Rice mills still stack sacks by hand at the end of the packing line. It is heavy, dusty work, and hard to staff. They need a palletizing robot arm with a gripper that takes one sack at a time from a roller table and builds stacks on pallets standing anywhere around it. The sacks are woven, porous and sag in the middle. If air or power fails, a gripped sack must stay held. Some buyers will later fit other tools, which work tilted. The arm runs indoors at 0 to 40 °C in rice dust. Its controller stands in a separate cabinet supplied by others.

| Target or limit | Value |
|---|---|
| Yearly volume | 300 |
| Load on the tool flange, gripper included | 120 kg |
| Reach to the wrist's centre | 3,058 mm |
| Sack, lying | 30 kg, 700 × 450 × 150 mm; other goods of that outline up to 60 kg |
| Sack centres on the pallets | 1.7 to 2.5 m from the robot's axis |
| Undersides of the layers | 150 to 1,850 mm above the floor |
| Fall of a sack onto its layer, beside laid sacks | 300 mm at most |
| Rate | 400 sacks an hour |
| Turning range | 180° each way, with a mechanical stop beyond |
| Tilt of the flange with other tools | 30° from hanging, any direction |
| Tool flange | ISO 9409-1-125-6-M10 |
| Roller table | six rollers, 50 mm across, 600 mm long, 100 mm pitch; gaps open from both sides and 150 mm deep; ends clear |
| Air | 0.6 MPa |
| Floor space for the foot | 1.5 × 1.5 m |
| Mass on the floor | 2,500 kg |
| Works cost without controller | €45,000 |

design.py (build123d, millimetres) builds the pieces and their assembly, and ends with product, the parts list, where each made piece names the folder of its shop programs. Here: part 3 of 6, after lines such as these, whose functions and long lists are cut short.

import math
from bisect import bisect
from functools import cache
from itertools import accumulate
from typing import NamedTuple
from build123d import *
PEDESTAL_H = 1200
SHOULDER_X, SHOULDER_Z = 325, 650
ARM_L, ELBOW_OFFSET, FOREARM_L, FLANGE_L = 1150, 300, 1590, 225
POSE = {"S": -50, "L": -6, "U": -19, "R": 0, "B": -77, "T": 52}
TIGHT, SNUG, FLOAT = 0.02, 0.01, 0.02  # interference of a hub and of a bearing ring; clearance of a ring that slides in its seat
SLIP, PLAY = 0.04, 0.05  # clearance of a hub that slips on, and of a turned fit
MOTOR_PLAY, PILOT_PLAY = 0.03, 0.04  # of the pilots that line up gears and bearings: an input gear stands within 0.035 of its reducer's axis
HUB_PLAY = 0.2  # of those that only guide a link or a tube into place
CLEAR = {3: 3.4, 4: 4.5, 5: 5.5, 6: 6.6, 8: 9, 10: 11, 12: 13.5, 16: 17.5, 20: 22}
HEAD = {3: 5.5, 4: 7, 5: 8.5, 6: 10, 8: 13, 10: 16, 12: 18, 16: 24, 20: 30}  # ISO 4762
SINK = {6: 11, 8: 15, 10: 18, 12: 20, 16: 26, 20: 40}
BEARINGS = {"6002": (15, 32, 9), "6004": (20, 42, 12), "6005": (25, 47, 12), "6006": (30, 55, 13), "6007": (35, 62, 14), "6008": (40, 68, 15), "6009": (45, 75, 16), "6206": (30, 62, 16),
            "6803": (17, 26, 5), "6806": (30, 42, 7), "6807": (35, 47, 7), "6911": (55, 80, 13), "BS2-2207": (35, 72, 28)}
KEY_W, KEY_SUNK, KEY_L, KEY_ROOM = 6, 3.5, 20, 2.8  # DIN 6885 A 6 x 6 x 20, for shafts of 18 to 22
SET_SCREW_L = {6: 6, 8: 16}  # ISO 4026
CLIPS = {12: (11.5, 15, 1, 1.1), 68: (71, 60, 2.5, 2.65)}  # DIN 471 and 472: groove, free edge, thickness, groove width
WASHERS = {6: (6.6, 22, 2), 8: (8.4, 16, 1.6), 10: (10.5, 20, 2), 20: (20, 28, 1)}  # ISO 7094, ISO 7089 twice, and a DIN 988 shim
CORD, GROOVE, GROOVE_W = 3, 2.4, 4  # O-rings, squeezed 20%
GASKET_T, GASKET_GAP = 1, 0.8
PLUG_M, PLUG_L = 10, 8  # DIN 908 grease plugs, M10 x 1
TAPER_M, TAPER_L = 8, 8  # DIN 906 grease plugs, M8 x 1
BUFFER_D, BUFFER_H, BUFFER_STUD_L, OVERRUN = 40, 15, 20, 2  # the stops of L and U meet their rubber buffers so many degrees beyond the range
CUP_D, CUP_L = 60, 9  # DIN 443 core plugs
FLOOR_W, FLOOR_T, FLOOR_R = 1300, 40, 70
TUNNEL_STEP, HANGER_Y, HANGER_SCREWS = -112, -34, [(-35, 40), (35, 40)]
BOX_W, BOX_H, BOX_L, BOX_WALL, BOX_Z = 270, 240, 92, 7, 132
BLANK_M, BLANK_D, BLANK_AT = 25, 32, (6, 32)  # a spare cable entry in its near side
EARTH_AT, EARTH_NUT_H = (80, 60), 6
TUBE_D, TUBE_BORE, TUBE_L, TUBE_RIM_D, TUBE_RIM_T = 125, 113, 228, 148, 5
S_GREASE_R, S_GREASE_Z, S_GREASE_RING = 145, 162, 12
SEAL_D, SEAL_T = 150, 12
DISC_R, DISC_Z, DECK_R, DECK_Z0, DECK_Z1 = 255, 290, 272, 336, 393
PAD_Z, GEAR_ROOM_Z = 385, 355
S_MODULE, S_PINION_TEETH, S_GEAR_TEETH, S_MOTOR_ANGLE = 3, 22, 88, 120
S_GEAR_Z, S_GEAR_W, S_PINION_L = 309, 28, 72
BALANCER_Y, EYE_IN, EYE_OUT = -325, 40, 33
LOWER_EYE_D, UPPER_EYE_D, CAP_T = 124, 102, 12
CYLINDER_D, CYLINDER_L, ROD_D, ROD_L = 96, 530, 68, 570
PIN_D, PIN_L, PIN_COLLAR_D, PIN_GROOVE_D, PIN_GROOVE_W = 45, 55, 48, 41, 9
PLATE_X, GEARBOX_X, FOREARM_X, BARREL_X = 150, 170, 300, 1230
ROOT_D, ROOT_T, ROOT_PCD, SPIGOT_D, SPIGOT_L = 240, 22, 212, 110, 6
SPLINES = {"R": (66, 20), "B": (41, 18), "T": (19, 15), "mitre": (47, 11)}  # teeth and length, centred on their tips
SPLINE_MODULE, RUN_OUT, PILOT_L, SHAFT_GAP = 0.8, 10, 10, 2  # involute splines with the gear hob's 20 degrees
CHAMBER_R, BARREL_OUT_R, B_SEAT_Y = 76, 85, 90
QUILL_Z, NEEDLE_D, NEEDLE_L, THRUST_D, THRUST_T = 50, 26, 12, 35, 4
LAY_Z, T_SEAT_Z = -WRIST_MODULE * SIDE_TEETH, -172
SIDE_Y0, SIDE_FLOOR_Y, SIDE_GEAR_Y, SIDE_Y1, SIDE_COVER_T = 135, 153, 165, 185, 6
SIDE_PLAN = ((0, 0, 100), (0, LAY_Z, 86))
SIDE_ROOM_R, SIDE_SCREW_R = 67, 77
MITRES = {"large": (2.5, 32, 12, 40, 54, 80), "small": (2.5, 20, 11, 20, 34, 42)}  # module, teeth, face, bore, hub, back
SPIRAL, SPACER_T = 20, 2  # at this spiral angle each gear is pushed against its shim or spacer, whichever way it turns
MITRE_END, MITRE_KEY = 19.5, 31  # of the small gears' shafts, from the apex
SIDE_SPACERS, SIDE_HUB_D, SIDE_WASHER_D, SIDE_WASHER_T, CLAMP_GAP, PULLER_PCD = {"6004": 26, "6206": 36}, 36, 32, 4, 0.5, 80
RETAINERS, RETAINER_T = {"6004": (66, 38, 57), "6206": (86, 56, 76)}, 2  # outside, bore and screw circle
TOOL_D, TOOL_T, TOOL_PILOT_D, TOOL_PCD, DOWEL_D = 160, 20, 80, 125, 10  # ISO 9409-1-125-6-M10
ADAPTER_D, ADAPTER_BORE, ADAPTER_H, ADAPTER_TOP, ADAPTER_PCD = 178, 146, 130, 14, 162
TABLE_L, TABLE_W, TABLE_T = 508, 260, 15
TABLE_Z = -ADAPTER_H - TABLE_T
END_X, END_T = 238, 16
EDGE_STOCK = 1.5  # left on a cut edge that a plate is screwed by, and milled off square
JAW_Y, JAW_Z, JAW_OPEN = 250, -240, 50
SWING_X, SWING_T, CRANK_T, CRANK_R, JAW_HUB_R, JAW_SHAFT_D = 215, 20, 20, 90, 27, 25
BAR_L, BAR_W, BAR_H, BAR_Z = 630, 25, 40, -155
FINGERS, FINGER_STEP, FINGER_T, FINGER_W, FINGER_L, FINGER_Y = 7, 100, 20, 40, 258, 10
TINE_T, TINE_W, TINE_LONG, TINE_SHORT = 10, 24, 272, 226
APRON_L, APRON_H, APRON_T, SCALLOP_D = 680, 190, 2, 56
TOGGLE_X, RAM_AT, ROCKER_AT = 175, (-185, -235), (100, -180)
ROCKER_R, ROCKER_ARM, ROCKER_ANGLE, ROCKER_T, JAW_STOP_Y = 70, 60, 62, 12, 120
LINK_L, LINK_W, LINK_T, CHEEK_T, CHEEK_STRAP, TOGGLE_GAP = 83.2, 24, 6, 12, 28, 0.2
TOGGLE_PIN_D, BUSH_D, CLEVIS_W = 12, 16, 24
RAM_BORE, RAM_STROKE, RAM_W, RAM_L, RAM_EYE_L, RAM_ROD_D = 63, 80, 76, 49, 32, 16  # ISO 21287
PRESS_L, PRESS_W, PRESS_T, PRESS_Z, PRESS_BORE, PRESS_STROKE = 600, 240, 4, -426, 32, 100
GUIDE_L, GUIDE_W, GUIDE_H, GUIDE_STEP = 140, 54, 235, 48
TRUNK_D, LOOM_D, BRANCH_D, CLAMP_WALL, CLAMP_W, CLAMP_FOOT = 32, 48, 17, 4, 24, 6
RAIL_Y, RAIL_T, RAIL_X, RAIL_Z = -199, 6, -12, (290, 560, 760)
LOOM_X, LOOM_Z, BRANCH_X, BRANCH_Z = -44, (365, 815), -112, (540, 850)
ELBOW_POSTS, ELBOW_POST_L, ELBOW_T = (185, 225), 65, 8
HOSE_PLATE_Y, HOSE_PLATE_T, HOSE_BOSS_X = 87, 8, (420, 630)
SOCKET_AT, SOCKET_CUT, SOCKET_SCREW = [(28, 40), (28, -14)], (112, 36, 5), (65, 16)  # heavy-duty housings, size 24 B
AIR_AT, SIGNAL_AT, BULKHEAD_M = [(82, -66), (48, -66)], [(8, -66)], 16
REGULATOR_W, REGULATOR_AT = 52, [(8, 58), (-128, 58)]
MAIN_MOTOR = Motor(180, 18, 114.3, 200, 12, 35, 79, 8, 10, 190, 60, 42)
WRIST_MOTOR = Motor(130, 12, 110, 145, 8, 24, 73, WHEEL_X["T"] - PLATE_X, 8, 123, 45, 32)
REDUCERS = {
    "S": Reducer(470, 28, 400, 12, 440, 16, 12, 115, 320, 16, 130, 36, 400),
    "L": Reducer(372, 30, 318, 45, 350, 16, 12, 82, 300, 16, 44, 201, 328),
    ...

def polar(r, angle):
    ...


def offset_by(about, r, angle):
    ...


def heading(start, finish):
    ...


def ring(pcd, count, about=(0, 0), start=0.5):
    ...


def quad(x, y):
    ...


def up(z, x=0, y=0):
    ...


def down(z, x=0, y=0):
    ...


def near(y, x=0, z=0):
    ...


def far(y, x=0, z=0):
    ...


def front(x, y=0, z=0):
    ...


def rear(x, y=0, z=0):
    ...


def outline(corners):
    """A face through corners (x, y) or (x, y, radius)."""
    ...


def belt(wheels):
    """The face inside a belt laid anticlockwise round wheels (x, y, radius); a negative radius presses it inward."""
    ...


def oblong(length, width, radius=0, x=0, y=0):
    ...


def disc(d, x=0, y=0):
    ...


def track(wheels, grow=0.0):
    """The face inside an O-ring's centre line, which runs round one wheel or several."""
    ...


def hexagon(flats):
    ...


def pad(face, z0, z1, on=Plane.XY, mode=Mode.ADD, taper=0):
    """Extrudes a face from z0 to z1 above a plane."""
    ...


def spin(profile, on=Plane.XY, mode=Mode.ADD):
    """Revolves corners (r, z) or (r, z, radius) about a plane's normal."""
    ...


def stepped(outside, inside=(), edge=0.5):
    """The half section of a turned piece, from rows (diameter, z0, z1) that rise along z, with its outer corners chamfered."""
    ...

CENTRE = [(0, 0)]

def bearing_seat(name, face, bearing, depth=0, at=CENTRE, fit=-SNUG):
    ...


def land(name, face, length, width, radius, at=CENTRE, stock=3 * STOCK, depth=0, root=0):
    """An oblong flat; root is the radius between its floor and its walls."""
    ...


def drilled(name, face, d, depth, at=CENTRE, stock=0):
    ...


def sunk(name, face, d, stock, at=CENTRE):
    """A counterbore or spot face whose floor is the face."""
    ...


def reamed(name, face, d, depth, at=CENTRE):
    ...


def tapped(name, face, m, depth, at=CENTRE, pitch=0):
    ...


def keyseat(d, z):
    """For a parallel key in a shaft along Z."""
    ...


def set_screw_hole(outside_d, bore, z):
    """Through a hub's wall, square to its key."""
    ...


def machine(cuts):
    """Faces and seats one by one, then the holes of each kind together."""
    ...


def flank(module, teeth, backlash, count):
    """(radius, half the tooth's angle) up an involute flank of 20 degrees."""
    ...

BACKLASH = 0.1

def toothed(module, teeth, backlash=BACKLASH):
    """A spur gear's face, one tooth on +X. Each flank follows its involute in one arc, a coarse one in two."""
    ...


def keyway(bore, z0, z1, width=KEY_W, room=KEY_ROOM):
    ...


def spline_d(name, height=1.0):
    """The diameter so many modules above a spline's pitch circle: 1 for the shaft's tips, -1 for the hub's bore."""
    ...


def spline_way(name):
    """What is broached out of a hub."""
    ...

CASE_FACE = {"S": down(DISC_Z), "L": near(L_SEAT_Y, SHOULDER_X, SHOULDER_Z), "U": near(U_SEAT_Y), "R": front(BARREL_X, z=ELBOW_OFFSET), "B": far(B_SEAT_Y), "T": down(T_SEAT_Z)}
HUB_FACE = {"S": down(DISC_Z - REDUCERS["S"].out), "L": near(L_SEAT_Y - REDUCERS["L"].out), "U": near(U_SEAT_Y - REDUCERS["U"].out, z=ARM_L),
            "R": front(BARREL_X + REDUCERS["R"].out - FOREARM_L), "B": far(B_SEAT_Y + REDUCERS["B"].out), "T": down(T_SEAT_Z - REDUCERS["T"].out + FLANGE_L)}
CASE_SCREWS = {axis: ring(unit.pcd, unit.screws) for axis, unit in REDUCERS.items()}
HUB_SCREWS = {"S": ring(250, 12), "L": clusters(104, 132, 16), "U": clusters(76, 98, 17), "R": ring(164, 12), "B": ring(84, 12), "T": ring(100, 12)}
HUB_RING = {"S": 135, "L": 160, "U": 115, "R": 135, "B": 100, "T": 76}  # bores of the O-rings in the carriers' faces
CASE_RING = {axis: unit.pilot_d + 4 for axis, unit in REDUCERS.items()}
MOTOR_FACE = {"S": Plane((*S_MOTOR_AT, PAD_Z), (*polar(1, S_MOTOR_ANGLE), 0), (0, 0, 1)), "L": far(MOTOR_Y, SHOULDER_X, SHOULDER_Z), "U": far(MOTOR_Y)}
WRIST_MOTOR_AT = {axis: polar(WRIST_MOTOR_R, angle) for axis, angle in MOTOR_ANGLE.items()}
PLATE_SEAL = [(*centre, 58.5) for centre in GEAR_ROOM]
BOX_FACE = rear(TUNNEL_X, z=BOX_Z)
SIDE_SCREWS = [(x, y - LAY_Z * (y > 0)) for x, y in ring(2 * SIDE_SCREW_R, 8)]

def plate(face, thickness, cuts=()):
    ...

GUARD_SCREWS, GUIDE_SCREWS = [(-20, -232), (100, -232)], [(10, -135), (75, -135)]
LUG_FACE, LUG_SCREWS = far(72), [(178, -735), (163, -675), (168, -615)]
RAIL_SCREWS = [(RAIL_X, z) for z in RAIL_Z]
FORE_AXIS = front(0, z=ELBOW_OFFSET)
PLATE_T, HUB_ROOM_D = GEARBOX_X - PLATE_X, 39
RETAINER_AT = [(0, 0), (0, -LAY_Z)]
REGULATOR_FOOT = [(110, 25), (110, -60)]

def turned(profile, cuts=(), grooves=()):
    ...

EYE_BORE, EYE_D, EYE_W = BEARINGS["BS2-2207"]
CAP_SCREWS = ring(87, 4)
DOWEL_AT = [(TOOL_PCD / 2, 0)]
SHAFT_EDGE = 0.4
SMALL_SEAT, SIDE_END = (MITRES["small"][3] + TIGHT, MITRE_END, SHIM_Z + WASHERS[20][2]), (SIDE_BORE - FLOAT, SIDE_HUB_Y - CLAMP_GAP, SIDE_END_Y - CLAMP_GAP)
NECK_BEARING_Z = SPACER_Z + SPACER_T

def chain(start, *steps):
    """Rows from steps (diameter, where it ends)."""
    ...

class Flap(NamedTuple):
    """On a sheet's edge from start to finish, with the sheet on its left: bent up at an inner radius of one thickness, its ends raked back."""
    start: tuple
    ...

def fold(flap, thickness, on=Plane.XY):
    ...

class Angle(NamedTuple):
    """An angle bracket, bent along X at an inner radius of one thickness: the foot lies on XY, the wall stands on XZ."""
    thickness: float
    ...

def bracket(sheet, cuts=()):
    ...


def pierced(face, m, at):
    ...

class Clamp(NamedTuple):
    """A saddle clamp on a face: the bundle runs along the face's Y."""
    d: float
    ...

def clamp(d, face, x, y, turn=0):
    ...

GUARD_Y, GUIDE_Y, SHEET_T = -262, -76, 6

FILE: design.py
GUARD_PLACE, GUIDE_PLACE = Pos(0, GUARD_Y, PAD_Z + 1), Pos(0, GUIDE_Y, PAD_Z + 1) * Rot(0, 0, 180)
GUARD_CLAMPS = [clamp(LOOM_D, far(SHEET_T), 130, -72, -115)]
HANGER_CLAMPS = [clamp(TRUNK_D, down(0), 0, -24)]
GUIDE_CLAMPS = [clamp(LOOM_D, near(0), 85, 250, -90)]
RAIL_CLAMPS = [*(clamp(LOOM_D, up(RAIL_T), LOOM_X, z) for z in LOOM_Z), *(clamp(BRANCH_D, up(RAIL_T), BRANCH_X, z) for z in BRANCH_Z)]
ELBOW_CLAMPS = [clamp(LOOM_D, up(ELBOW_T), -82, 135, 19), clamp(BRANCH_D, up(ELBOW_T), -148, 178)]
HOSE_CLAMPS = [clamp(LOOM_D, down(0), 440, -395, 55), clamp(LOOM_D, down(0), 748, -612, 80)]
SPARE_CLAMP = clamp(BRANCH_D, up(HOSE_PLATE_T), 517, 228, -56)  # for a user's cable under the forearm
POST_CLAMPS = [clamp(LOOM_D, near(0), -85, 75, -40)]
POST_SCREWS = [(-115, 36), (-55, 36)]
REGULATOR_SCREWS = [(x + side * 19, y - side * 19) for x, y in REGULATOR_AT for side in (1, -1)]
REGULATOR_BRACKET_CUTS = [tapped("regulator screws", near(0), 5, SHEET_T + 3, REGULATOR_SCREWS)]


def clamp_holes(clamps, thickness=SHEET_T):
    return [c.holes(thickness) for c in clamps]


def guard_sheet():
    wall = outline([(-45, 0), (125, 0), (125, 20), (168, 20, 5), (196, 70, 5), (188, 120, 5), (135, 140, 5), (90, 140, 5), (70, 104, 5), (-15, 104, 5), (-58, 45, 5), (-45, 20)])
    return Angle(SHEET_T, (-45, 125), pierced(oblong(170, 88, 5, 40), 8, [(x, y - GUARD_Y) for x, y in GUARD_SCREWS]), wall)


def cable_guide_sheet():
    lip = Flap((60, 292), (-122, 172), 40, 45, 40)
    wall = outline([(-95, 0), (10, 0), (10, 95, 30), (115, 112, 10), (140, 195, 10), (135, 255, 8), (100, 300, 8), (66, 300, 4), lip.start, lip.finish, (-122, 60, 20), (-95, 20)]) - oblong(40, 50, 10, 58, 163)
    return Angle(SHEET_T, (-95, 10), pierced(oblong(105, 150, 5, -42.5), 8, [(-x, GUIDE_Y - y) for x, y in GUIDE_SCREWS]), wall, [lip])


def loom_hanger_sheet():
    return Angle(SHEET_T, (-50, 50), oblong(100, 80, 5), pierced(oblong(100, 176, 8), 8, [(x, y - HANGER_Y) for x, y in HANGER_SCREWS]))


def hose_post_sheet():
    return Angle(SHEET_T, (-130, -35), pierced(oblong(95, 100, 5, -82.5), 8, POST_SCREWS), oblong(95, 220, 10, -82.5))


def regulator_bracket_sheet():
    wall = outline([(-92, 0), (42, 0), (42, 100, 8), (-160, 100, 8), (-160, 24, 8), (-92, 24, 4)])
    return Angle(SHEET_T, (-92, 42), pierced(oblong(134, 82, 4, -25), 6, [(y, BOX_W / 2 + SHEET_T - x) for x, y in REGULATOR_FOOT]), wall)


def loom_rail_face():
    (low, high), reach = BRANCH_Z, BRANCH_X - 38
    return pierced(outline([(8, 265, 6), (8, high + 18, 6), (reach, high + 18, 6), (reach, high - 18, 6), (-96, high - 18, 6), (-96, low + 18, 6), (reach, low + 18, 6), (reach, low - 18, 6), (-96, low - 18, 6), (-96, 265, 6)]), 8, RAIL_SCREWS)


def elbow_bracket_face():
    return pierced(outline([(174, 168, 6), (174, 240, 6), (120, 240, 20), (60, 205, 40), (-186, 198, 8), (-186, 160, 8), (-146, 150, 20), (-126, 100, 8), (-28, 136, 10), (10, 168, 30)]), 8, [(PLATE_X + PLATE_T / 2, z) for z in ELBOW_POSTS])


def hose_plate_face():
    corners = [(340, 330, 10), (400, 275, 10), (465, 275, 8), (525, 186, 6), (555, 204, 6), (520, 275, 6), (655, 275, 10), (675, 500, 15), (775, 545, 10), (757, 670, 8), (720, 664, 8), (722, 560, 15), (660, 542, 10), (520, 487, 80), (340, 452, 10)]
    return pierced(outline(corners), 10, [(x, ELBOW_OFFSET) for x in HOSE_BOSS_X])


def lifting_lug_face():
    return pierced(outline([(-14, -668, 10), (70, -615, 10), (140, -593, 20), (192, -593, 12), (197, -766, 8), (100, -752, 60)]), 16, LUG_SCREWS) - disc(26, 85, -700)


def side_cover_face():
    return pierced(belt([(x, -z, r) for x, z, r in SIDE_PLAN]), 6, SIDE_SCREWS)


def side_gasket_face():
    return side_cover_face() - belt([(*centre, SIDE_ROOM_R) for centre in RETAINER_AT])


def bearing_retainer_face(bearing):
    d, bore, pcd = RETAINERS[bearing]
    return pierced(disc(d) - disc(bore), 4, ring(pcd, 4, start=0))


def make_guard():
    return bracket(guard_sheet(), clamp_holes(GUARD_CLAMPS))


def make_cable_guide():
    return bracket(cable_guide_sheet(), clamp_holes(GUIDE_CLAMPS))


def make_loom_hanger():
    return bracket(loom_hanger_sheet(), clamp_holes(HANGER_CLAMPS))


def make_hose_post():
    return bracket(hose_post_sheet(), clamp_holes(POST_CLAMPS))


def make_regulator_bracket():
    return bracket(regulator_bracket_sheet(), REGULATOR_BRACKET_CUTS)


def make_loom_rail():
    return plate(loom_rail_face(), RAIL_T, clamp_holes(RAIL_CLAMPS))


def make_elbow_bracket():
    return plate(elbow_bracket_face(), ELBOW_T, clamp_holes(ELBOW_CLAMPS, ELBOW_T))


def make_hose_plate():
    return plate(hose_plate_face(), HOSE_PLATE_T, clamp_holes([*HOSE_CLAMPS, SPARE_CLAMP], HOSE_PLATE_T))


LUG_T = 12


def make_lifting_lug():
    return plate(lifting_lug_face(), LUG_T)


def make_side_cover():
    return plate(side_cover_face(), SIDE_COVER_T)


def make_side_gasket():
    return plate(side_gasket_face(), GASKET_T)


def make_bearing_retainer(bearing):
    return plate(bearing_retainer_face(bearing), RETAINER_T)


# ---- Gripper
ADAPTER = stepped([(ADAPTER_D, -ADAPTER_H, 0), (TOOL_PILOT_D - PLAY, 0, 6)], [(ADAPTER_BORE, -ADAPTER_H, -ADAPTER_TOP), (60, -ADAPTER_TOP, 6)], 1)
ADAPTER_CUTS = [tapped("table screws", down(-ADAPTER_H), 8, 18, ring(ADAPTER_PCD, 8)), drilled("flange screws", up(0), CLEAR[10], ADAPTER_TOP + 1, ring(TOOL_PCD, 6)), reamed("dowel", up(0), DOWEL_D, ADAPTER_TOP + 1, DOWEL_AT)]
END_SCREWS = [(END_X + END_T / 2, y) for y in (-105, -35, 35, 105)]
CRANK_X, TOGGLE_W = TOGGLE_X - CRANK_T / 2, CRANK_T + 2 * TOGGLE_GAP
CHEEK_SCREW_Y = (-112, 40, 110)
CHEEK_SCREWS = [(TOGGLE_X + side * (TOGGLE_W + CHEEK_T) / 2, y) for side in (1, -1) for y in CHEEK_SCREW_Y]
GUIDE_BOLTS, VALVE_SCREWS = quad(50, 18), [(190, 95), (190, -95)]
HOSE_WAYS = [(116, 0), (0, 104)]


def both_ends(points):
    return [*points, *((-x, -y) for x, y in points)]


def table_edge(thickness):
    """The edge by which a plate hangs under the table, square to the plate's bores."""
    return land("table edge", down(0, y=TABLE_Z + 12), TABLE_W + 32, 24, 11, stock=0, depth=thickness + 0.5)


CHEEK_HEADS, JAW_STOPS = up(TABLE_T - 7), both_ends([(TOGGLE_X, -JAW_STOP_Y)])
TABLE_CUTS = [sunk("screw heads", up(TABLE_T - 8.5), SINK[8], 8.5, both_ends(END_SCREWS) + GUIDE_BOLTS), drilled("screws", up(TABLE_T - 8.5), CLEAR[8], 7, both_ends(END_SCREWS) + GUIDE_BOLTS),
              tapped("valve island screws", up(TABLE_T), 6, 10, VALVE_SCREWS), tapped("hose post screws", up(TABLE_T), 8, TABLE_T + 3, [(y - TABLE_L / 2, -x) for x, y in POST_SCREWS]),
              sunk("adapter screw heads", down(8.5), SINK[8], 8.5, ring(ADAPTER_PCD, 8)), drilled("adapter screws", down(8.5), CLEAR[8], 7, ring(ADAPTER_PCD, 8)),
              sunk("cheek screw heads", CHEEK_HEADS, SINK[6], 7, both_ends(CHEEK_SCREWS)), drilled("cheek screws", CHEEK_HEADS, CLEAR[6], 9, both_ends(CHEEK_SCREWS)),
              tapped("jaw stops", down(0), 8, TABLE_T + 3, JAW_STOPS)]
END_COVER_SCREWS = [(-105, -205), (105, -205)]
PIVOT_COVER_SCREWS = [(y, JAW_Z) for y in (140, 162, 184, 206)]
COVER_SCREWS = END_COVER_SCREWS + [(side * y, z) for side in (1, -1) for y, z in PIVOT_COVER_SCREWS]
END_PLATE_CUTS = [bearing_seat("pivot bearings", down(0), "6004", at=[(side * JAW_Y, -JAW_Z) for side in (1, -1)]), table_edge(END_T),
                  tapped("cover screws", up(END_T), 6, END_T + 3, COVER_SCREWS), tapped("table screws", far(TABLE_Z, z=END_T / 2), 8, 20, [(y, 0) for _, y in END_SCREWS])]
PIVOT_END = END_X + BEARINGS["6004"][2]
JAW_SEAT_D, PIVOT_BORE = JAW_SHAFT_D - SLIP, [(14, -PIVOT_END, PIVOT_END)]
PIVOT_SHAFT = [(20 + SNUG, -PIVOT_END, -END_X), (JAW_SEAT_D, -END_X, -SWING_X), (27, -SWING_X, CRANK_X), (JAW_SEAT_D, CRANK_X, END_X), (20 + SNUG, END_X, PIVOT_END)]
BAR_Y = FINGER_Y - FINGER_W / 2 - BAR_W / 2
BAR_SCREW, HEEL_Y = 10, BAR_Y - BAR_W / 2 - 30
CRANK_PIN = (0, CRANK_R)
BAR_FACE = Plane.YZ.offset(BAR_Y - BAR_W / 2)
BAR_SEAT = [land("bar seat", BAR_FACE, BAR_H + 2, SWING_T + 24, 11, [(BAR_Z, SWING_T / 2)], 2 * EDGE_STOCK), tapped("bar screws", BAR_FACE, 8, 18, [(BAR_Z + side * BAR_SCREW, SWING_T / 2) for side in (1, -1)])]
SWING_ARM_CUTS = [reamed("shaft", up(SWING_T), JAW_SHAFT_D, SWING_T + 2), set_screw_hole(2 * JAW_HUB_R, JAW_SHAFT_D, SWING_T / 2), *BAR_SEAT]
# The crank is screwed to the jaw bar like the swing arms, so the shaft and the hubs carry no torque.
CRANK_CUTS = [SWING_ARM_CUTS[0], reamed("bush", up(CRANK_T), BUSH_D, CRANK_T + 2, [CRANK_PIN]), tapped("set screw", front(JAW_HUB_R + 3, z=CRANK_T / 2), 6, 21), *BAR_SEAT]
CHEEK_CUTS = [reamed("pins", up(CHEEK_T), TOGGLE_PIN_D, CHEEK_T + 2, [RAM_AT, ROCKER_AT]), table_edge(CHEEK_T),
              tapped("table screws", far(TABLE_Z, z=CHEEK_T / 2), 6, 15, [(y, 0) for y in CHEEK_SCREW_Y])]
LINK_CUTS = [reamed("pins", up(LINK_T), TOGGLE_PIN_D, LINK_T + 2, [(0, 0), (LINK_L, 0)])]
PIN_GRIP = {"cheek": TOGGLE_W + 2 * CHEEK_T, "link": TOGGLE_W + 2 * LINK_T, "clevis": CLEVIS_W}


def crank_pin_at(opened):
    return offset_by((JAW_Y, JAW_Z), CRANK_R, 90 + opened)


def knee_angle(opened, side):
    """Where the rocker points with the jaw so far open, and the knee above (1) or below (-1) the line of the outer pins."""
    span = math.dist(ROCKER_AT, crank_pin_at(opened))
    return heading(ROCKER_AT, crank_pin_at(opened)) + side * math.degrees(math.acos((ROCKER_R ** 2 + span ** 2 - LINK_L ** 2) / (2 * ROCKER_R * span)))


KNEE_SHUT, KNEE_OPEN = knee_angle(0, 1), knee_angle(JAW_OPEN, -1)
KNEE, CLEVIS = polar(ROCKER_R, KNEE_SHUT), polar(ROCKER_ARM, KNEE_SHUT - ROCKER_ANGLE)  # on the rocker, which is drawn shut
ROCKER_CUTS = [reamed("bushes", up(ROCKER_T), BUSH_D, ROCKER_T + 2, [(0, 0), KNEE, CLEVIS])]
FINGER_X = [FINGER_STEP * (k - FINGERS // 2) for k in range(FINGERS)]
FINGER_SCREWS, SWING_SCREWS = [(x, side * BAR_SCREW) for x in FINGER_X for side in (1, -1)], quad(SWING_X + SWING_T / 2, BAR_SCREW) + [(TOGGLE_X, side * BAR_SCREW) for side in (1, -1)]
JAW_BAR_CUTS = [tapped("finger screws", far(BAR_W / 2), 6, 14, FINGER_SCREWS), drilled("arm screws", far(BAR_W / 2), CLEAR[8], BAR_W + 1, SWING_SCREWS)]
FINGER_TOP = BAR_Z + BAR_H / 2
TINE_Z, APRON_Z = FINGER_TOP - FINGER_L + TINE_W / 2, BAR_Z - BAR_H / 2 - 3 - APRON_H / 2
TINE_SCREWS = [(FINGER_Y + side * 10, TINE_Z) for side in (1, -1)]
FINGER_HEADS = far(FINGER_Y + FINGER_W / 2 - 7, z=BAR_Z)
TINE_HEADS = Plane.YZ.offset(FINGER_T / 2 - 7)  # tine and screws lie within the finger's thickness, to pass between the conveyor's rollers
FINGER_CUTS = [sunk("screw heads", FINGER_HEADS, SINK[6], 7, [(0, BAR_SCREW), (0, -BAR_SCREW)]), drilled("screws", FINGER_HEADS, CLEAR[6], FINGER_W - 6.5, [(0, BAR_SCREW), (0, -BAR_SCREW)]),
               tapped("apron screw", near(FINGER_Y - FINGER_W / 2), 6, 12, [(0, APRON_Z)]), sunk("tine screw heads", TINE_HEADS, SINK[6], 7, TINE_SCREWS), drilled("tine screws", TINE_HEADS, CLEAR[6], 4, TINE_SCREWS),
               land("tine rebate", rear(-FINGER_T / 2, FINGER_Y, TINE_Z - 6), FINGER_W + 24, TINE_W + 12, 11, stock=0, depth=TINE_T)]
TINE_CUTS = [tapped("screws", up(TINE_T), 6, TINE_T + 3, TINE_SCREWS)]
PRESS_SCREWS, PRESS_FLAT = quad(24, 14), PRESS_W - 4 * PRESS_T
PRESS_RIMS = [Flap((side * PRESS_L / 2, side * PRESS_FLAT / 2), (-side * PRESS_L / 2, side * PRESS_FLAT / 2), 24, 12, 90) for side in (1, -1)]


def table_face():
    return oblong(TABLE_L, TABLE_W, 6) - [*(disc(30, *p) for p in both_ends(HOSE_WAYS)), *(oblong(40, 70, 12, *p) for p in quad(120, 72))]


def end_plate_face():
    half = [(TABLE_W / 2, TABLE_Z + EDGE_STOCK, 8), (JAW_Y - 20, JAW_Z + 38, 60), (JAW_Y + 68, JAW_Z + 22, 12), (JAW_Y + 68, JAW_Z - 16, 12), (JAW_Y, JAW_Z - 38, 60), (TABLE_W / 2, JAW_Z - 20, 100)]
    return outline([*half, *((-y, z, r) for y, z, r in half[::-1])]) - [oblong(186, 62, 20, y=-206), *(disc(34, side * JAW_Y, JAW_Z) for side in (1, -1))]


def end_cover_face():
    return pierced(oblong(236, 96, 6, y=-203), 6, END_COVER_SCREWS)


def pivot_cover_face():
    return pierced(oblong(150, 38, 8, 201, JAW_Z), 6, PIVOT_COVER_SCREWS)


def swing_arm_face():
    y = BAR_Y - BAR_W / 2 + EDGE_STOCK
    return outline([(42, JAW_HUB_R, 25), (-27, JAW_HUB_R, 25), (HEEL_Y, BAR_Z + 45, 40), (HEEL_Y, BAR_Z - BAR_H / 2, 8), (y, BAR_Z - BAR_H / 2), (y, BAR_Z + 35, 10)]) - disc(20)

def crank_face():
    y, top = BAR_Y - BAR_W / 2 + EDGE_STOCK, CRANK_R + 17
    return outline([(16, top, 15), (-16, top, 15), (HEEL_Y, BAR_Z + 45, 40), (HEEL_Y, BAR_Z - BAR_H / 2, 8), (y, BAR_Z - BAR_H / 2), (y, BAR_Z + 35, 10), (JAW_HUB_R + 3, -12, 30)]) - disc(20)


def cheek_face():
    (y0, z0), (y1, z1), strap = RAM_AT, ROCKER_AT, TABLE_Z - CHEEK_STRAP
    return outline([(-TABLE_W / 2, TABLE_Z + EDGE_STOCK), (y0 - 15, z0 + 70, 30), (y0 - 15, z0 - 15, 14), (y0 + 15, z0 - 15, 14), (y0 + 15, z0 + 48, 10), (-TABLE_W / 2 + 5, strap, 30),
                    (y1 - 45, strap, 30), (y1 - 14, z1 - 16, 14), (y1 + 20, z1 - 16, 14), (y1 + 20, TABLE_Z + EDGE_STOCK)])


def rocker_face():
    """Its flat top meets the head of the stop screw."""
    flat = TABLE_Z - 8 - ROCKER_AT[1]
    return belt([(0, 0, 14), (*CLEVIS, 14), (*KNEE, 14), (40, flat + 20, -20), (10, flat - 8, 8)])


def link_face():
    return oblong(LINK_L + LINK_W, LINK_W, LINK_W / 2, LINK_L / 2)


def tine_face(length):
    heel, low, high = FINGER_Y + FINGER_W / 2, TINE_Z - TINE_W / 2, TINE_Z + TINE_W / 2
    return outline([(heel, low, 3), (heel, high, 3), (heel - length + 45, high - 4, 40), (heel - length, low + 9, 3), (heel - length, low, 3)])


def apron_face():
    """Scalloped between the fingers, to pass over the conveyor's rollers."""
    return pierced(oblong(APRON_L, APRON_H, 6, y=APRON_Z), 6, [(x, APRON_Z) for x in FINGER_X]) - [disc(SCALLOP_D, x + FINGER_STEP / 2, APRON_Z - APRON_H / 2) for x in FINGER_X[:-1]]


def press_plate_face():
    return pierced(oblong(PRESS_L, PRESS_FLAT), 8, PRESS_SCREWS)


def make_adapter():
    return turned(ADAPTER, ADAPTER_CUTS)


def make_table():
    return plate(table_face(), TABLE_T, TABLE_CUTS)


def make_end_plate():
    return plate(end_plate_face(), END_T, END_PLATE_CUTS)


def make_end_cover():
    return plate(end_cover_face(), APRON_T)


def make_pivot_cover():
    return plate(pivot_cover_face(), APRON_T)


def make_pivot_shaft():
    return turned(stepped(PIVOT_SHAFT, PIVOT_BORE, SHAFT_EDGE))


def make_swing_arm():
    return plate(swing_arm_face(), SWING_T, SWING_ARM_CUTS)


def make_crank():
    return plate(crank_face(), CRANK_T, CRANK_CUTS)


def make_cheek():
    return plate(cheek_face(), CHEEK_T, CHEEK_CUTS)


def make_rocker():
    return plate(rocker_face(), ROCKER_T, ROCKER_CUTS)


def make_link():
    return plate(link_face(), LINK_T, LINK_CUTS)


def jaw_bar_blank():
    return Solid.make_box(BAR_L, BAR_W, BAR_H, up(-BAR_H / 2, -BAR_L / 2, -BAR_W / 2))


def finger_blank():
    return Solid.make_box(FINGER_T, FINGER_W, FINGER_L, up(FINGER_TOP - FINGER_L, -FINGER_T / 2, FINGER_Y - FINGER_W / 2))


def make_jaw_bar():
    with BuildPart() as piece:
        add(jaw_bar_blank())
        machine(JAW_BAR_CUTS)
    return piece.part


def make_finger():
    with BuildPart() as piece:
        add(finger_blank())
        machine(FINGER_CUTS)
    return piece.part


def make_tine(length):
    return plate(tine_face(length), TINE_T, TINE_CUTS)


def make_apron():
    return plate(apron_face(), APRON_T)


def make_press_plate():
    with BuildPart() as piece:
        pad(press_plate_face(), 0, PRESS_T)
        for rim in PRESS_RIMS:
            fold(rim, PRESS_T)
    return piece.part


# ---- Bought parts
def bores(d, z0, z1, at, on=Plane.XY):
    add([on * Solid.make_cylinder(d / 2, z1 - z0, up(z0, *p)) for p in at], mode=Mode.SUBTRACT)


@cache
def make_screw(m, length):
    with BuildPart() as screw:
        spin([(0, -length), (m / 2 - 0.6, -length), (m / 2, 0.6 - length), (m / 2, 0), (HEAD[m] / 2, 0), (HEAD[m] / 2, 0.9 * m), (HEAD[m] / 2 - 0.09 * m, m), (0, m)])
        pad(hexagon(0.83 * m), 0.45 * m, m, mode=Mode.SUBTRACT)
    return screw.part


SUNK_HEAD_D, SUNK_HEAD_H = 13.44, 3.72


def make_countersunk_screw(length):
    """ISO 10642, M6."""
    with BuildPart() as screw:
        spin([(0, -length), (2.4, -length), (3, 0.6 - length), (3, -SUNK_HEAD_H), (SUNK_HEAD_D / 2, 0), (0, 0)])
        pad(hexagon(4), -2.5, 0, mode=Mode.SUBTRACT)
    return screw.part


def make_countersunk_washer():
    r, hole = SIDE_WASHER_D / 2, CLEAR[6] / 2
    return turned([(hole, -SIDE_WASHER_T), (r, -SIDE_WASHER_T), (r, -1), (r - 1, 0), (SUNK_HEAD_D / 2, 0), (hole, hole - SUNK_HEAD_D / 2)])


def make_hexagon_screw(length):
    """ISO 4017, M12."""
    with BuildPart() as screw:
        pad(hexagon(18), -length, 7.5)
        spin([(0, -length), (5.4, -length), (6, 0.6 - length), (6, 0), (9, 0), (10.5, 1.2), (10.5, 6.3), (8.9, 7.5), (0, 7.5)], mode=Mode.INTERSECT)
    return screw.part


def make_washer(size):
    bore, d, thickness = WASHERS[size]
    return plate(disc(d) - disc(bore), thickness)


def make_toggle_pin(grip):
    """From under its head, with a groove for a circlip."""
    groove_d, _, _, groove_w = CLIPS[TOGGLE_PIN_D]
    return turned(stepped([(18, -3, 0), (TOGGLE_PIN_D - SLIP, 0, round(grip) + 4)]), grooves=[(groove_d, grip + TOGGLE_GAP, grip + TOGGLE_GAP + groove_w)])


def make_bush(length):
    return turned(stepped([(BUSH_D + 2 * TIGHT, -length / 2, length / 2)], [(TOGGLE_PIN_D, -length / 2, length / 2)], 0.3))


def make_buffer():
    return turned([(0, -BUFFER_STUD_L), (4, -BUFFER_STUD_L), (4, 0), (BUFFER_D / 2, 0), (BUFFER_D / 2, BUFFER_H, 3), (0, BUFFER_H)])


@cache
def make_set_screw(m):
    with BuildPart() as screw:
        spin(stepped([(m, -SET_SCREW_L[m], 0)], edge=m / 8))
        pad(hexagon(m / 2), -0.4 * m, 0, mode=Mode.SUBTRACT)
    return screw.part


def make_circlip(size):
    groove_d, free_d, thickness, _ = CLIPS[size]
    return plate(disc(max(groove_d, free_d)) - disc(min(groove_d, free_d)) - oblong(size, size / 8, x=-size / 2), thickness)


def make_earth_stud():
    with BuildPart() as stud:
        spin(stepped([(6, -9, 2 * EARTH_NUT_H + 3)]))
        for z in (0, EARTH_NUT_H + 1.5):
            pad(hexagon(10), z, z + EARTH_NUT_H)
    return stud.part


def make_anchor():
    with BuildPart() as anchor:
        spin(stepped([(20, -FLOOR_T, 0), (44, 0, 4), (20, 4, 40)]))
        pad(hexagon(30), 4, 22)
    return anchor.part


def make_post():
    with BuildPart() as post:
        pad(hexagon(17), 0, ELBOW_POST_L)
        pad(disc(8), -12, 0)
        bores(8, ELBOW_POST_L - 16, ELBOW_POST_L, CENTRE)
    return post.part


def make_grease_plug():
    with BuildPart() as plug:
        spin(stepped([(PLUG_M, -PLUG_L, 0), (14, 0, 3)]))
        pad(hexagon(5), -2, 3, mode=Mode.SUBTRACT)
    return plug.part


def make_taper_plug():
    with BuildPart() as plug:
        spin(stepped([(TAPER_M, -TAPER_L, 0)]))
        pad(hexagon(4), -4, 0, mode=Mode.SUBTRACT)
    return plug.part


def make_core_plug():
    r = (CUP_D + 4 * TIGHT) / 2  # as driven in; it is sold 0.3 over its bore
    return turned([(0, -CUP_L), (r, -CUP_L, 3), (r, 0), (r - 1.5, 0), (r - 1.5, 1.5 - CUP_L, 1.5), (0, 1.5 - CUP_L)])


def make_key():
    return plate(oblong(KEY_L, KEY_W, KEY_W / 2), KEY_W)


@cache
def make_ring(name, inner):
    bore, outside, width = BEARINGS[name]
    parting = bore + 0.32 * (outside - bore) + (0 if inner else 0.1)
    side = width / 3 - (0 if inner else FLOAT)
    race = [(parting, 0, width)] if name in ("6002", "6004") else chain(0, (parting, side), (parting + 0.35 * (outside - bore), width - side), (parting, width))
    return turned(stepped(race, [(bore, 0, width)], 0.3) if inner else stepped([(outside, 0, width)], race, 0.3))


def make_needle_bearing():
    return turned(stepped([(NEEDLE_D, 0, NEEDLE_L)], [(20 + SLIP, 0, NEEDLE_L)], 0.3))


def make_thrust_bearing():
    faces = PLAY / 2, THRUST_T - PLAY / 2
    return turned(stepped([(THRUST_D, *faces)], [(20 + PLAY, *faces)], 0.2))


@cache
def make_o_ring(bore):
    with BuildPart() as o_ring:
        Torus((bore + CORD) / 2, CORD / 2)
    return o_ring.part


def make_plate_seal():
    line = track(PLATE_SEAL).outer_wire()
    with BuildPart() as o_ring:
        sweep(Plane(line @ 0, (0, 0, 1), line % 0) * disc(CORD), line)
    return o_ring.part


def ring_groove(bore, z, at=(0, 0)):
    pad(disc(bore + CORD + GROOVE_W, *at) - disc(bore + CORD - GROOVE_W, *at), z - GROOVE, z, mode=Mode.SUBTRACT)


def make_lip_seal():
    r, lip = SEAL_D / 2, TUBE_D / 2
    return turned([(r, 0), (r, -SEAL_T), (lip + 2, -SEAL_T), (lip - 0.2, -4), (lip + 1.5, -1), (lip + 4, -1), (lip + 5, 3 - SEAL_T), (r - 3, 3 - SEAL_T), (r - 3, 0)])


def motor_sockets(motor):
    """The mouths of the power and encoder sockets: on the side of a main motor, on the end of a wrist motor."""
    end = -motor.stator_l - motor.brake_l
    if motor is not WRIST_MOTOR:
        return front(motor.square / 2 + 22, z=-motor.stator_l - motor.brake_l / 2), front(motor.square * 0.3 + 18, z=end - motor.encoder_l / 2)
    return down(end - 16, motor.square / 2 - 19), down(end - motor.encoder_l - 12, -12)


def motor_section(motor, inset):
    """Square, with its corners fluted for the flange screws."""
    width = motor.square - inset
    return oblong(width, width, 12) - [disc(2.9 * HEAD[motor.screw], *p) for p in ring(motor.pcd + 1.4 * HEAD[motor.screw], 4)]


def motor_ring(motor):
    return round(motor.pilot_d) + 4


MOTOR_BEARING_W = 12


def motor_bearings(motor):
    """Two behind the pinion and one before the brake."""
    return -14, -14.6 - MOTOR_BEARING_W, -motor.stator_l - 17


def bearing_rooms(motor):
    for z in motor_bearings(motor):
        bores(motor.shaft_d + 36 + PLAY, z - 0.1, z + MOTOR_BEARING_W + 0.1, CENTRE)


def make_motor_bearing(motor):
    return turned(stepped([(motor.shaft_d + 36, 0, MOTOR_BEARING_W)], [(motor.shaft_d + 5 + PLAY, 0, MOTOR_BEARING_W)]))


@cache
def make_stator(motor):
    with BuildPart() as stator:
        pad(oblong(motor.square, motor.square, motor.square / 8), -motor.flange_t, 0)
        pad(motor_section(motor, 6), -motor.stator_l, -motor.flange_t)
        spin(stepped([(motor.pilot_d - MOTOR_PLAY, -1, 4)]))
        bores(CLEAR[motor.screw], -motor.flange_t, 0, ring(motor.pcd, 4))
        bores(motor.shaft_d + 5 + PLAY, -30, 4, CENTRE)
        bores(0.5 * motor.square + 2, -motor.stator_l, -30, CENTRE)
        bearing_rooms(motor)
        ring_groove(motor_ring(motor), 0)
    return stator.part


@cache
def make_rotor(motor):
    back, end = -motor.stator_l, -motor.stator_l - motor.brake_l
    with BuildPart() as rotor:
        spin(stepped([(12, end - 15, end), (20, end, back - 30), (0.55 * motor.square, back - 30, back - 22), (motor.shaft_d + 5, back - 22, back + 8), (0.5 * motor.square, back + 8, -31),
                      (motor.shaft_d + 5, -31, motor.collar_l), (motor.shaft_d + SNUG, motor.collar_l, motor.shaft_l)]))
        pad(oblong(motor.key_w, 0.5 * motor.shaft_l, motor.key_w / 2), 0, motor.shaft_d / 2 + 3, front(0, z=0.7 * motor.shaft_l))
        bores(motor.screw, motor.shaft_l - 26, motor.shaft_l, CENTRE)
    return rotor.part


@cache
def make_brake(motor):
    back, end = -motor.stator_l, -motor.stator_l - motor.brake_l
    with BuildPart() as brake:
        pad(motor_section(motor, 10), end, back)
        pad(disc(26 if motor is WRIST_MOTOR else 40), -30, 0, motor_sockets(motor)[0])
        bores(motor.shaft_d + 6, end, back, CENTRE)
        bearing_rooms(motor)
        bores(0.55 * motor.square + 4, back - 30.3, back - 21.7, CENTRE)
    return brake.part


@cache
def make_encoder(motor):
    end, r = -motor.stator_l - motor.brake_l, 0.3 * motor.square - 8 * (motor is WRIST_MOTOR)
    with BuildPart() as encoder:
        spin([(7, end), (r, end), (r, end - motor.encoder_l, 6), (0, end - motor.encoder_l), (0, end - 17), (7, end - 17)])
        pad(disc(20), -13 if motor is WRIST_MOTOR else -22, 0, motor_sockets(motor)[1])
    return encoder.part


def carrier_rows(unit, gap=0.0):
    """The carrier's outside, with the land of its main bearings; with a gap, the room for it in the case."""
    core, hub = min(unit.hub_d - 10, unit.pilot_d - 18) + gap, unit.out - 20 - gap
    play = PILOT_PLAY if unit is REDUCERS["B"] else HUB_PLAY  # B's hub lines up the cross shaft
    return [(core, -unit.pilot_l, 2 - gap), (core + 8, 2 - gap, 12 + gap), (core, 12 + gap, hub), (unit.hub_d - play + gap, hub, unit.out)]


def case_grip(unit):
    return unit.flange_t - 7 * (unit.screw == 6)


def gear_recess(unit):
    """Inside the pilot, just beyond the end of the motor's pinion."""
    bores(unit.pilot_d - 18, -unit.pilot_l, 0, CENTRE)


def make_reducer_case(axis):
    unit = REDUCERS[axis]
    rows = [(unit.pilot_d - PILOT_PLAY, -unit.pilot_l, 0), (unit.flange_d, 0, unit.flange_t), (unit.body_d, unit.flange_t, unit.out - 9)]
    with BuildPart() as case:
        spin(stepped(rows if unit.body_d else rows[:2], edge=1))
        ring_groove(CASE_RING[axis], GROOVE)
        spin(stepped(carrier_rows(unit, 0.1), edge=0), mode=Mode.SUBTRACT)
        if axis == "R":
            bores(unit.screw, 0, 2 * unit.screw + 2, CASE_SCREWS[axis])
            heads, floor = ring(unit.flange_d - 12, unit.screws), unit.flange_t - 14  # the screws of its front ring, in notches of the rim
            bores(SINK[8], floor, unit.flange_t, heads)
            add([Pos(*p, floor) * make_screw(6, 10) for p in heads])
        else:
            bores(CLEAR[unit.screw], 0, unit.flange_t, CASE_SCREWS[axis])
        if axis in "BT":
            bores(SINK[unit.screw], case_grip(unit), unit.flange_t, CASE_SCREWS[axis])
        if axis == "S":
            gear_recess(unit)
    return case.part


CENTRE_SLEEVE_D, CENTRE_SLEEVE_L = 160, 30


def input_bearing(axis, gap=0.0, mode=Mode.ADD):
    """The land by which the input runs in the carrier."""
    d = CENTRE_SLEEVE_D if axis == "S" else REDUCERS[axis].bore
    pad(disc(d + 10 + gap) - disc(d - 2), 6 - gap, 16 + gap, mode=mode)


def make_reducer_carrier(axis):
    unit = REDUCERS[axis]
    with BuildPart() as carrier:
        spin(stepped(carrier_rows(unit) + [(SPIGOT_D - PILOT_PLAY, unit.out, unit.out + SPIGOT_L - 1)] * (axis == "R")))
        bores(unit.bore, -unit.pilot_l, unit.out + (-15 if axis == "T" else SPIGOT_L), CENTRE)
        bores(unit.hub_screw, unit.out - 2 * unit.hub_screw, unit.out, HUB_SCREWS[axis])
        ring_groove(HUB_RING[axis], unit.out)
        if axis == "S":
            bores(CENTRE_SLEEVE_D + 0.1, -unit.pilot_l, CENTRE_SLEEVE_L + 0.1, CENTRE)
            gear_recess(unit)
            bores(6, 0, unit.out, [(0, -S_GREASE_R)])
            ring_groove(S_GREASE_RING, unit.out, (0, -S_GREASE_R))
        if axis not in "LU":
            input_bearing(axis, 0.1, Mode.SUBTRACT)
    return carrier.part


INPUT_SCREW_Z = MAIN_MOTOR.shaft_l + 13


def make_reducer_input(axis):
    unit = REDUCERS[axis]
    with BuildPart() as gear:
        if axis == "S":
            pad(toothed(S_MODULE, S_GEAR_TEETH), DISC_Z - S_GEAR_Z - S_GEAR_W, DISC_Z - S_GEAR_Z)
            pad(disc(CENTRE_SLEEVE_D), DISC_Z - S_GEAR_Z, CENTRE_SLEEVE_L)
            bores(unit.bore, -60, CENTRE_SLEEVE_L, CENTRE)
        elif axis in "LU":
            spin(stepped([(54, 12, 90), (unit.bore - 2, 90, 190)], [(MAIN_MOTOR.shaft_d, 12, MAIN_MOTOR.shaft_l), (CLEAR[12], MAIN_MOTOR.shaft_l, INPUT_SCREW_Z), (SINK[12], INPUT_SCREW_Z, 190)]))
            keyway(MAIN_MOTOR.shaft_d, 12, MAIN_MOTOR.shaft_l, MAIN_MOTOR.key_w, 3.3)
        elif axis == "R":
            spin(stepped([(unit.bore - 0.1, -4, 100)], chain(-4, (56, 8), (spline_d("R", -1), 26), (56, 100))))
            pad(spline_way("R"), 8, 26, mode=Mode.SUBTRACT)
        elif axis == "B":
            start, shoulder, (teeth, length) = QUILL_Z - B_SEAT_Y, NECK_BEARING_Z - B_SEAT_Y, SPLINES["mitre"]
            spin(stepped(chain(start + length, (spline_d("mitre", -1.4), start + length + RUN_OUT), (MITRES["large"][3] + TIGHT, shoulder), (unit.bore - 0.1, unit.out - 16)), edge=0.3))
            pad(toothed(SPLINE_MODULE, teeth), start, start + length)
            bores(29, start, unit.out, CENTRE)
        else:
            d, start, shoulder, key_z = SMALL_SEAT[0], *(z + T_SEAT_Z - LAY_Z for z in (*SMALL_SEAT[1:], MITRE_KEY))
            spin(stepped(chain(start, (d, shoulder), (unit.bore - 0.1, unit.out - 16)), edge=0.3))
            machine([keyseat(MITRES["small"][3], key_z)])
        if axis not in "LU":
            input_bearing(axis)
    return gear.part


@cache
def make_mitre(size, hand):
    """A spiral mitre gear with its apex at the origin; hand is 1 for a right-hand spiral and -1 for a left."""
    module, teeth, face_w, bore, hub_d, back = MITRES[size]
    if size == "large" and hand < 0:
        bore -= TIGHT - SNUG  # bored under size, as it shares the quill's seat with a bearing ring
    lean = math.sqrt(0.5)
    cone = module * teeth * lean
    toe = 1 - face_w / cone

    def heel(height, across=0.0):
        return Vector((cone + height) * lean, across, (cone - height) * lean)
    side = [heel(x - cone, y) for r, a in flank(module, teeth / lean, 1.5 * BACKLASH, 3) for x, y in [polar(r, 180 * lean / teeth - a)]]
    other, root, over = [Vector(p.X, -p.Y, p.Z) for p in side], heel(-1.35 * module), heel(2 * module)
    rim = [side[2] + (side[2] - side[1]) * 0.4, other[2] + (other[2] - other[1]) * 0.4]
    gap = Wire([Edge.make_line(root, side[0]), Edge.make_three_point_arc(*side), *Wire.make_polygon([side[2], rim[0], over, rim[1], other[2]], close=False).edges(),
                Edge.make_three_point_arc(*other[::-1]), Edge.make_line(other[0], root)])
    middle, twist = (1 + toe) / 2, hand * math.degrees(math.tan(math.radians(SPIRAL)) / lean)
    space = Solid.make_loft([Rot(0, 0, twist * math.log(f / middle)) * gap.scale(f, about=(0, 0, 0)) for f in (toe - 0.05, (toe + middle) / 2, (middle + 1) / 2, 1.05)])
    with BuildPart() as gear:
        ring_section = [(p.X, p.Z) for p in (heel(-1.7 * module) * toe, heel(module) * toe, heel(module), heel(-3 * module))]
        r, z = spline_d("mitre", -1) / 2, QUILL_Z + SPLINES["mitre"][1]
        spline_land = [(bore / 2, z), (r, z), (r, QUILL_Z + 0.5), (bore / 2, QUILL_Z + 0.5)] * (size == "large")
        spin([(bore / 2, ring_section[0][1]), *ring_section, (hub_d / 2, ring_section[-1][1]), (hub_d / 2, back), (bore / 2 + 0.5, back), (bore / 2, back - 0.5), *spline_land])
        add([Rot(0, 0, 360 * (k + 0.25) / teeth) * space for k in range(teeth)], mode=Mode.SUBTRACT, clean=False)
        if size == "large":
            pad(spline_way("mitre"), 0, back, mode=Mode.SUBTRACT)
        else:
            keyway(bore, 0, back)
    return gear.part


def balancer_eye(d):
    """About the pin's axis, which is Z; the balancer lies along X."""
    spin([(0, -EYE_IN), (d / 2, -EYE_IN, 8), (d / 2, EYE_OUT, 2), (0, EYE_OUT)])
    bores(EYE_D - SNUG, -EYE_W / 2, 60, CENTRE)
    bores(PIN_COLLAR_D + 10, -60, 0, CENTRE)
    bores(6, EYE_OUT - 14, 60, CAP_SCREWS)
    bores(d + 2, EYE_OUT, 60, CENTRE)


def make_balancer_cylinder():
    with BuildPart() as cylinder:
        spin([(0, 40), (33, 40), (33, 74), (CYLINDER_D / 2, 78, 4), (CYLINDER_D / 2, CYLINDER_L, 5), (0, CYLINDER_L)], Plane.YZ)
        balancer_eye(LOWER_EYE_D)
        pad(hexagon(14), LOWER_EYE_D / 2 - 4, LOWER_EYE_D / 2 + 6, near(0))  # filling plug
        bores(ROD_D + 2 * PLAY, 86, CYLINDER_L, CENTRE, Plane.YZ)
    return cylinder.part


def make_balancer_rod():
    with BuildPart() as rod:
        spin([(0, 38), (30, 38), (30, 72), (39, 78, 3), (39, 100, 2), (ROD_D / 2, 100), (ROD_D / 2, ROD_L), (0, ROD_L)], Plane.YZ)
        balancer_eye(UPPER_EYE_D)
    return rod.part


@cache
def make_clamp(d):
    rise, screws = d / 2 + CLAMP_WALL, Clamp(d, Plane.XY).screws
    with BuildPart() as saddle:
        pad(oblong(2 * screws[0][0] + 16, CLAMP_W, 4), 0, CLAMP_FOOT)
        pad(outline([(rise, 0), (rise, 2 * rise, rise), (-rise, 2 * rise, rise), (-rise, 0)]), -CLAMP_W / 2, CLAMP_W / 2, Plane.XZ)
        bores(d, -CLAMP_W, CLAMP_W, [(0, rise)], Plane.XZ)
        bores(CLEAR[6], 0, CLAMP_FOOT, screws)
    return saddle.part


SOCKET_H, SOCKET_IN, HOOD_H = 29, 14, 100


def make_socket():
    with BuildPart() as socket:
        pad(oblong(140, 43, 4), 0, 5)
        pad(oblong(120, 43, 6), 5, SOCKET_H)
        pad(oblong(SOCKET_CUT[0] - 4, SOCKET_CUT[1] - 3, 5), -SOCKET_IN, 0)
        bores(CLEAR[4], 0, 5, quad(*SOCKET_SCREW))
    return socket.part


def make_hood():
    with BuildPart() as hood:
        pad(oblong(120, 43, 8), 0, HOOD_H - 28, taper=2)
        fillet(hood.edges().group_by(Axis.Z)[-1], 4)
        spin([(0, HOOD_H - 55), (18, HOOD_H - 55), (24, HOOD_H - 45), (24, HOOD_H - 27), (22, HOOD_H - 27), (22, HOOD_H, 4), (0, HOOD_H)])  # M40 gland, for 16 to 28
        pad(hexagon(46), HOOD_H - 27, HOOD_H - 18)
    return hood.part


BULKHEAD_IN, BULKHEAD_OUT = 20, 18


def make_bulkhead(d):
    with BuildPart() as bulkhead:
        spin(stepped([(BULKHEAD_M, -BULKHEAD_IN, 0), (d, 0, BULKHEAD_OUT)]))
        pad(hexagon(d + 4), 0, 6)
    return bulkhead.part


def make_blanking_plug():
    with BuildPart() as plug:
        spin(stepped([(BLANK_M, -PLUG_L, 0), (BLANK_D, 0, 5)], edge=1.5))
        pad(hexagon(10), 1, 5, mode=Mode.SUBTRACT)
    return plug.part


REGULATOR_H = 44


def make_regulator():
    with BuildPart() as regulator:
        pad(oblong(REGULATOR_W, REGULATOR_W, 5), 0, REGULATOR_H)
        spin([(0, REGULATOR_H), (21, REGULATOR_H), (21, 80, 4), (16, 90), (18, 92), (17, 122, 4), (8, 122), (8, 119), (0, 119)])
        bores(CLEAR[5], 0, REGULATOR_H, [(19, -19), (-19, 19)])
    return regulator.part


RAM_NOSE = RAM_EYE_L + RAM_L + RAM_STROKE
RAM_PORTS, RAM_PORT_OUT, RAM_FLOOR = (RAM_EYE_L + 9, RAM_NOSE - 9), RAM_W / 2 + 10, RAM_EYE_L + 12
RAM_SWITCHES = {"locked": rear(RAM_NOSE - 45, z=-RAM_W / 2 - 2), "open": front(RAM_EYE_L + 45, 20, -RAM_W / 2 - 2)}
RAM_OPEN, RAM_SHUT = (math.dist(RAM_AT, offset_by(ROCKER_AT, ROCKER_ARM, knee - ROCKER_ANGLE)) for knee in (KNEE_OPEN, KNEE_SHUT))  # from eye to clevis


def make_ram_barrel():
    """From its rear eye along X; the ball eye stands between two spacer rings."""
    with BuildPart() as barrel:
        pad(oblong(44, 32, 15, x=6), -8, 8)
        pad(disc(17), -CRANK_T / 2, CRANK_T / 2)
        pad(oblong(RAM_W - 4, RAM_W - 4, 10), RAM_EYE_L - 10, RAM_NOSE, Plane.YZ)
        for x in RAM_PORTS:
            pad(oblong(RAM_W, RAM_W, 6), x - 9, x + 9, Plane.YZ)
            pad(disc(14, x), 0, RAM_PORT_OUT, near(0))
        for switch in RAM_SWITCHES.values():
            pad(oblong(7, 9), -25, 0, switch)
        bores(TOGGLE_PIN_D, -20, 20, CENTRE)
        bores(RAM_ROD_D + PLAY, RAM_FLOOR, RAM_NOSE, CENTRE, Plane.YZ)
    return barrel.part


def make_ram_rod():
    """From its clevis, DIN 71752 12 x 48, along X."""
    with BuildPart() as rod:
        pad(oblong(76, CLEVIS_W, 8, x=24), -CLEVIS_W / 2, CLEVIS_W / 2)
        pad(oblong(96, 40), -ROCKER_T / 2 - TOGGLE_GAP, ROCKER_T / 2 + TOGGLE_GAP, mode=Mode.SUBTRACT)
        pad(hexagon(19), 60, 78, Plane.YZ)
        pad(disc(RAM_ROD_D), 78, RAM_OPEN - RAM_FLOOR, Plane.YZ)
        bores(TOGGLE_PIN_D, -20, 20, CENTRE)
    return rod.part


GUIDE_RODS, YOKE_T = [(-GUIDE_STEP, 0), (0, 0), (GUIDE_STEP, 0)], 14


def make_press_body():
    with BuildPart() as block:
        pad(oblong(GUIDE_L, GUIDE_W, 5), TABLE_Z - GUIDE_H, TABLE_Z)
        bores(20 + PLAY, TABLE_Z - GUIDE_H, TABLE_Z - 20, GUIDE_RODS)
        bores(8, TABLE_Z - 20, TABLE_Z, GUIDE_BOLTS)
    return block.part


def make_press_rods():
    with BuildPart() as rods:
        pad(oblong(GUIDE_L - 4, GUIDE_W - 6, 5), PRESS_Z, PRESS_Z + YOKE_T)
        for x, y in GUIDE_RODS:
            pad(disc(20, x, y), PRESS_Z + YOKE_T, TABLE_Z - 20)
        bores(8, PRESS_Z, PRESS_Z + YOKE_T, PRESS_SCREWS)
    return rods.part


VALVE_L, VALVE_W, VALVE_H, VALVE_Y = 210, 64, 34, (-62, -28, 28, 62)


def make_valve_island():
    with BuildPart() as island:
        pad(oblong(VALVE_W, VALVE_L, 4), 0, 8)
        pad(oblong(VALVE_W, VALVE_L - 40, 3), 8, VALVE_H)
        for y in VALVE_Y:
            pad(oblong(VALVE_W + 30, 24, 3, y=y), VALVE_H, VALVE_H + 38)
        bores(CLEAR[6], 0, 8, [(0, y) for _, y in VALVE_SCREWS])
    return island.part


# ---- Where the links stand
STAND = Rot(0, 0, -POSE["S"])
TURRET = Pos(0, 0, PEDESTAL_H)
BASE = TURRET * STAND
BOX = BASE * BOX_FACE.location
ARM = TURRET * Pos(SHOULDER_X, 0, SHOULDER_Z) * Rot(0, POSE["L"], 0)
CASING = ARM * Pos(0, 0, ARM_L) * Rot(0, -POSE["U"], 0)
FORE = CASING * FORE_AXIS.location
WRIST = CASING * Pos(FOREARM_L, 0, ELBOW_OFFSET)
BEND = WRIST * Rot(0, -90 - POSE["B"], 0)
TOOL = BEND * Pos(0, 0, -FLANGE_L) * Rot(0, 0, POSE["T"])
CASE = {axis: link * CASE_FACE[axis].location for axis, link in zip("SLURBT", (TURRET, TURRET, CASING, CASING, WRIST, BEND))}
HUB = {axis: link * HUB_FACE[axis].location for axis, link in zip("SLURBT", (BASE, ARM, ARM, WRIST, BEND, TOOL))}
FLIP = Rot(180, 0, 0)
MOTOR = {"S": TURRET * MOTOR_FACE["S"].location * Rot(0, 0, 90) * FLIP, "L": TURRET * MOTOR_FACE["L"].location * Rot(0, 0, 180) * FLIP, "U": CASING * MOTOR_FACE["U"].location * Rot(0, 0, 180) * FLIP,
         **{axis: FORE * Pos(*at, PLATE_X) * Rot(0, 0, -90) for axis, at in WRIST_MOTOR_AT.items()}}
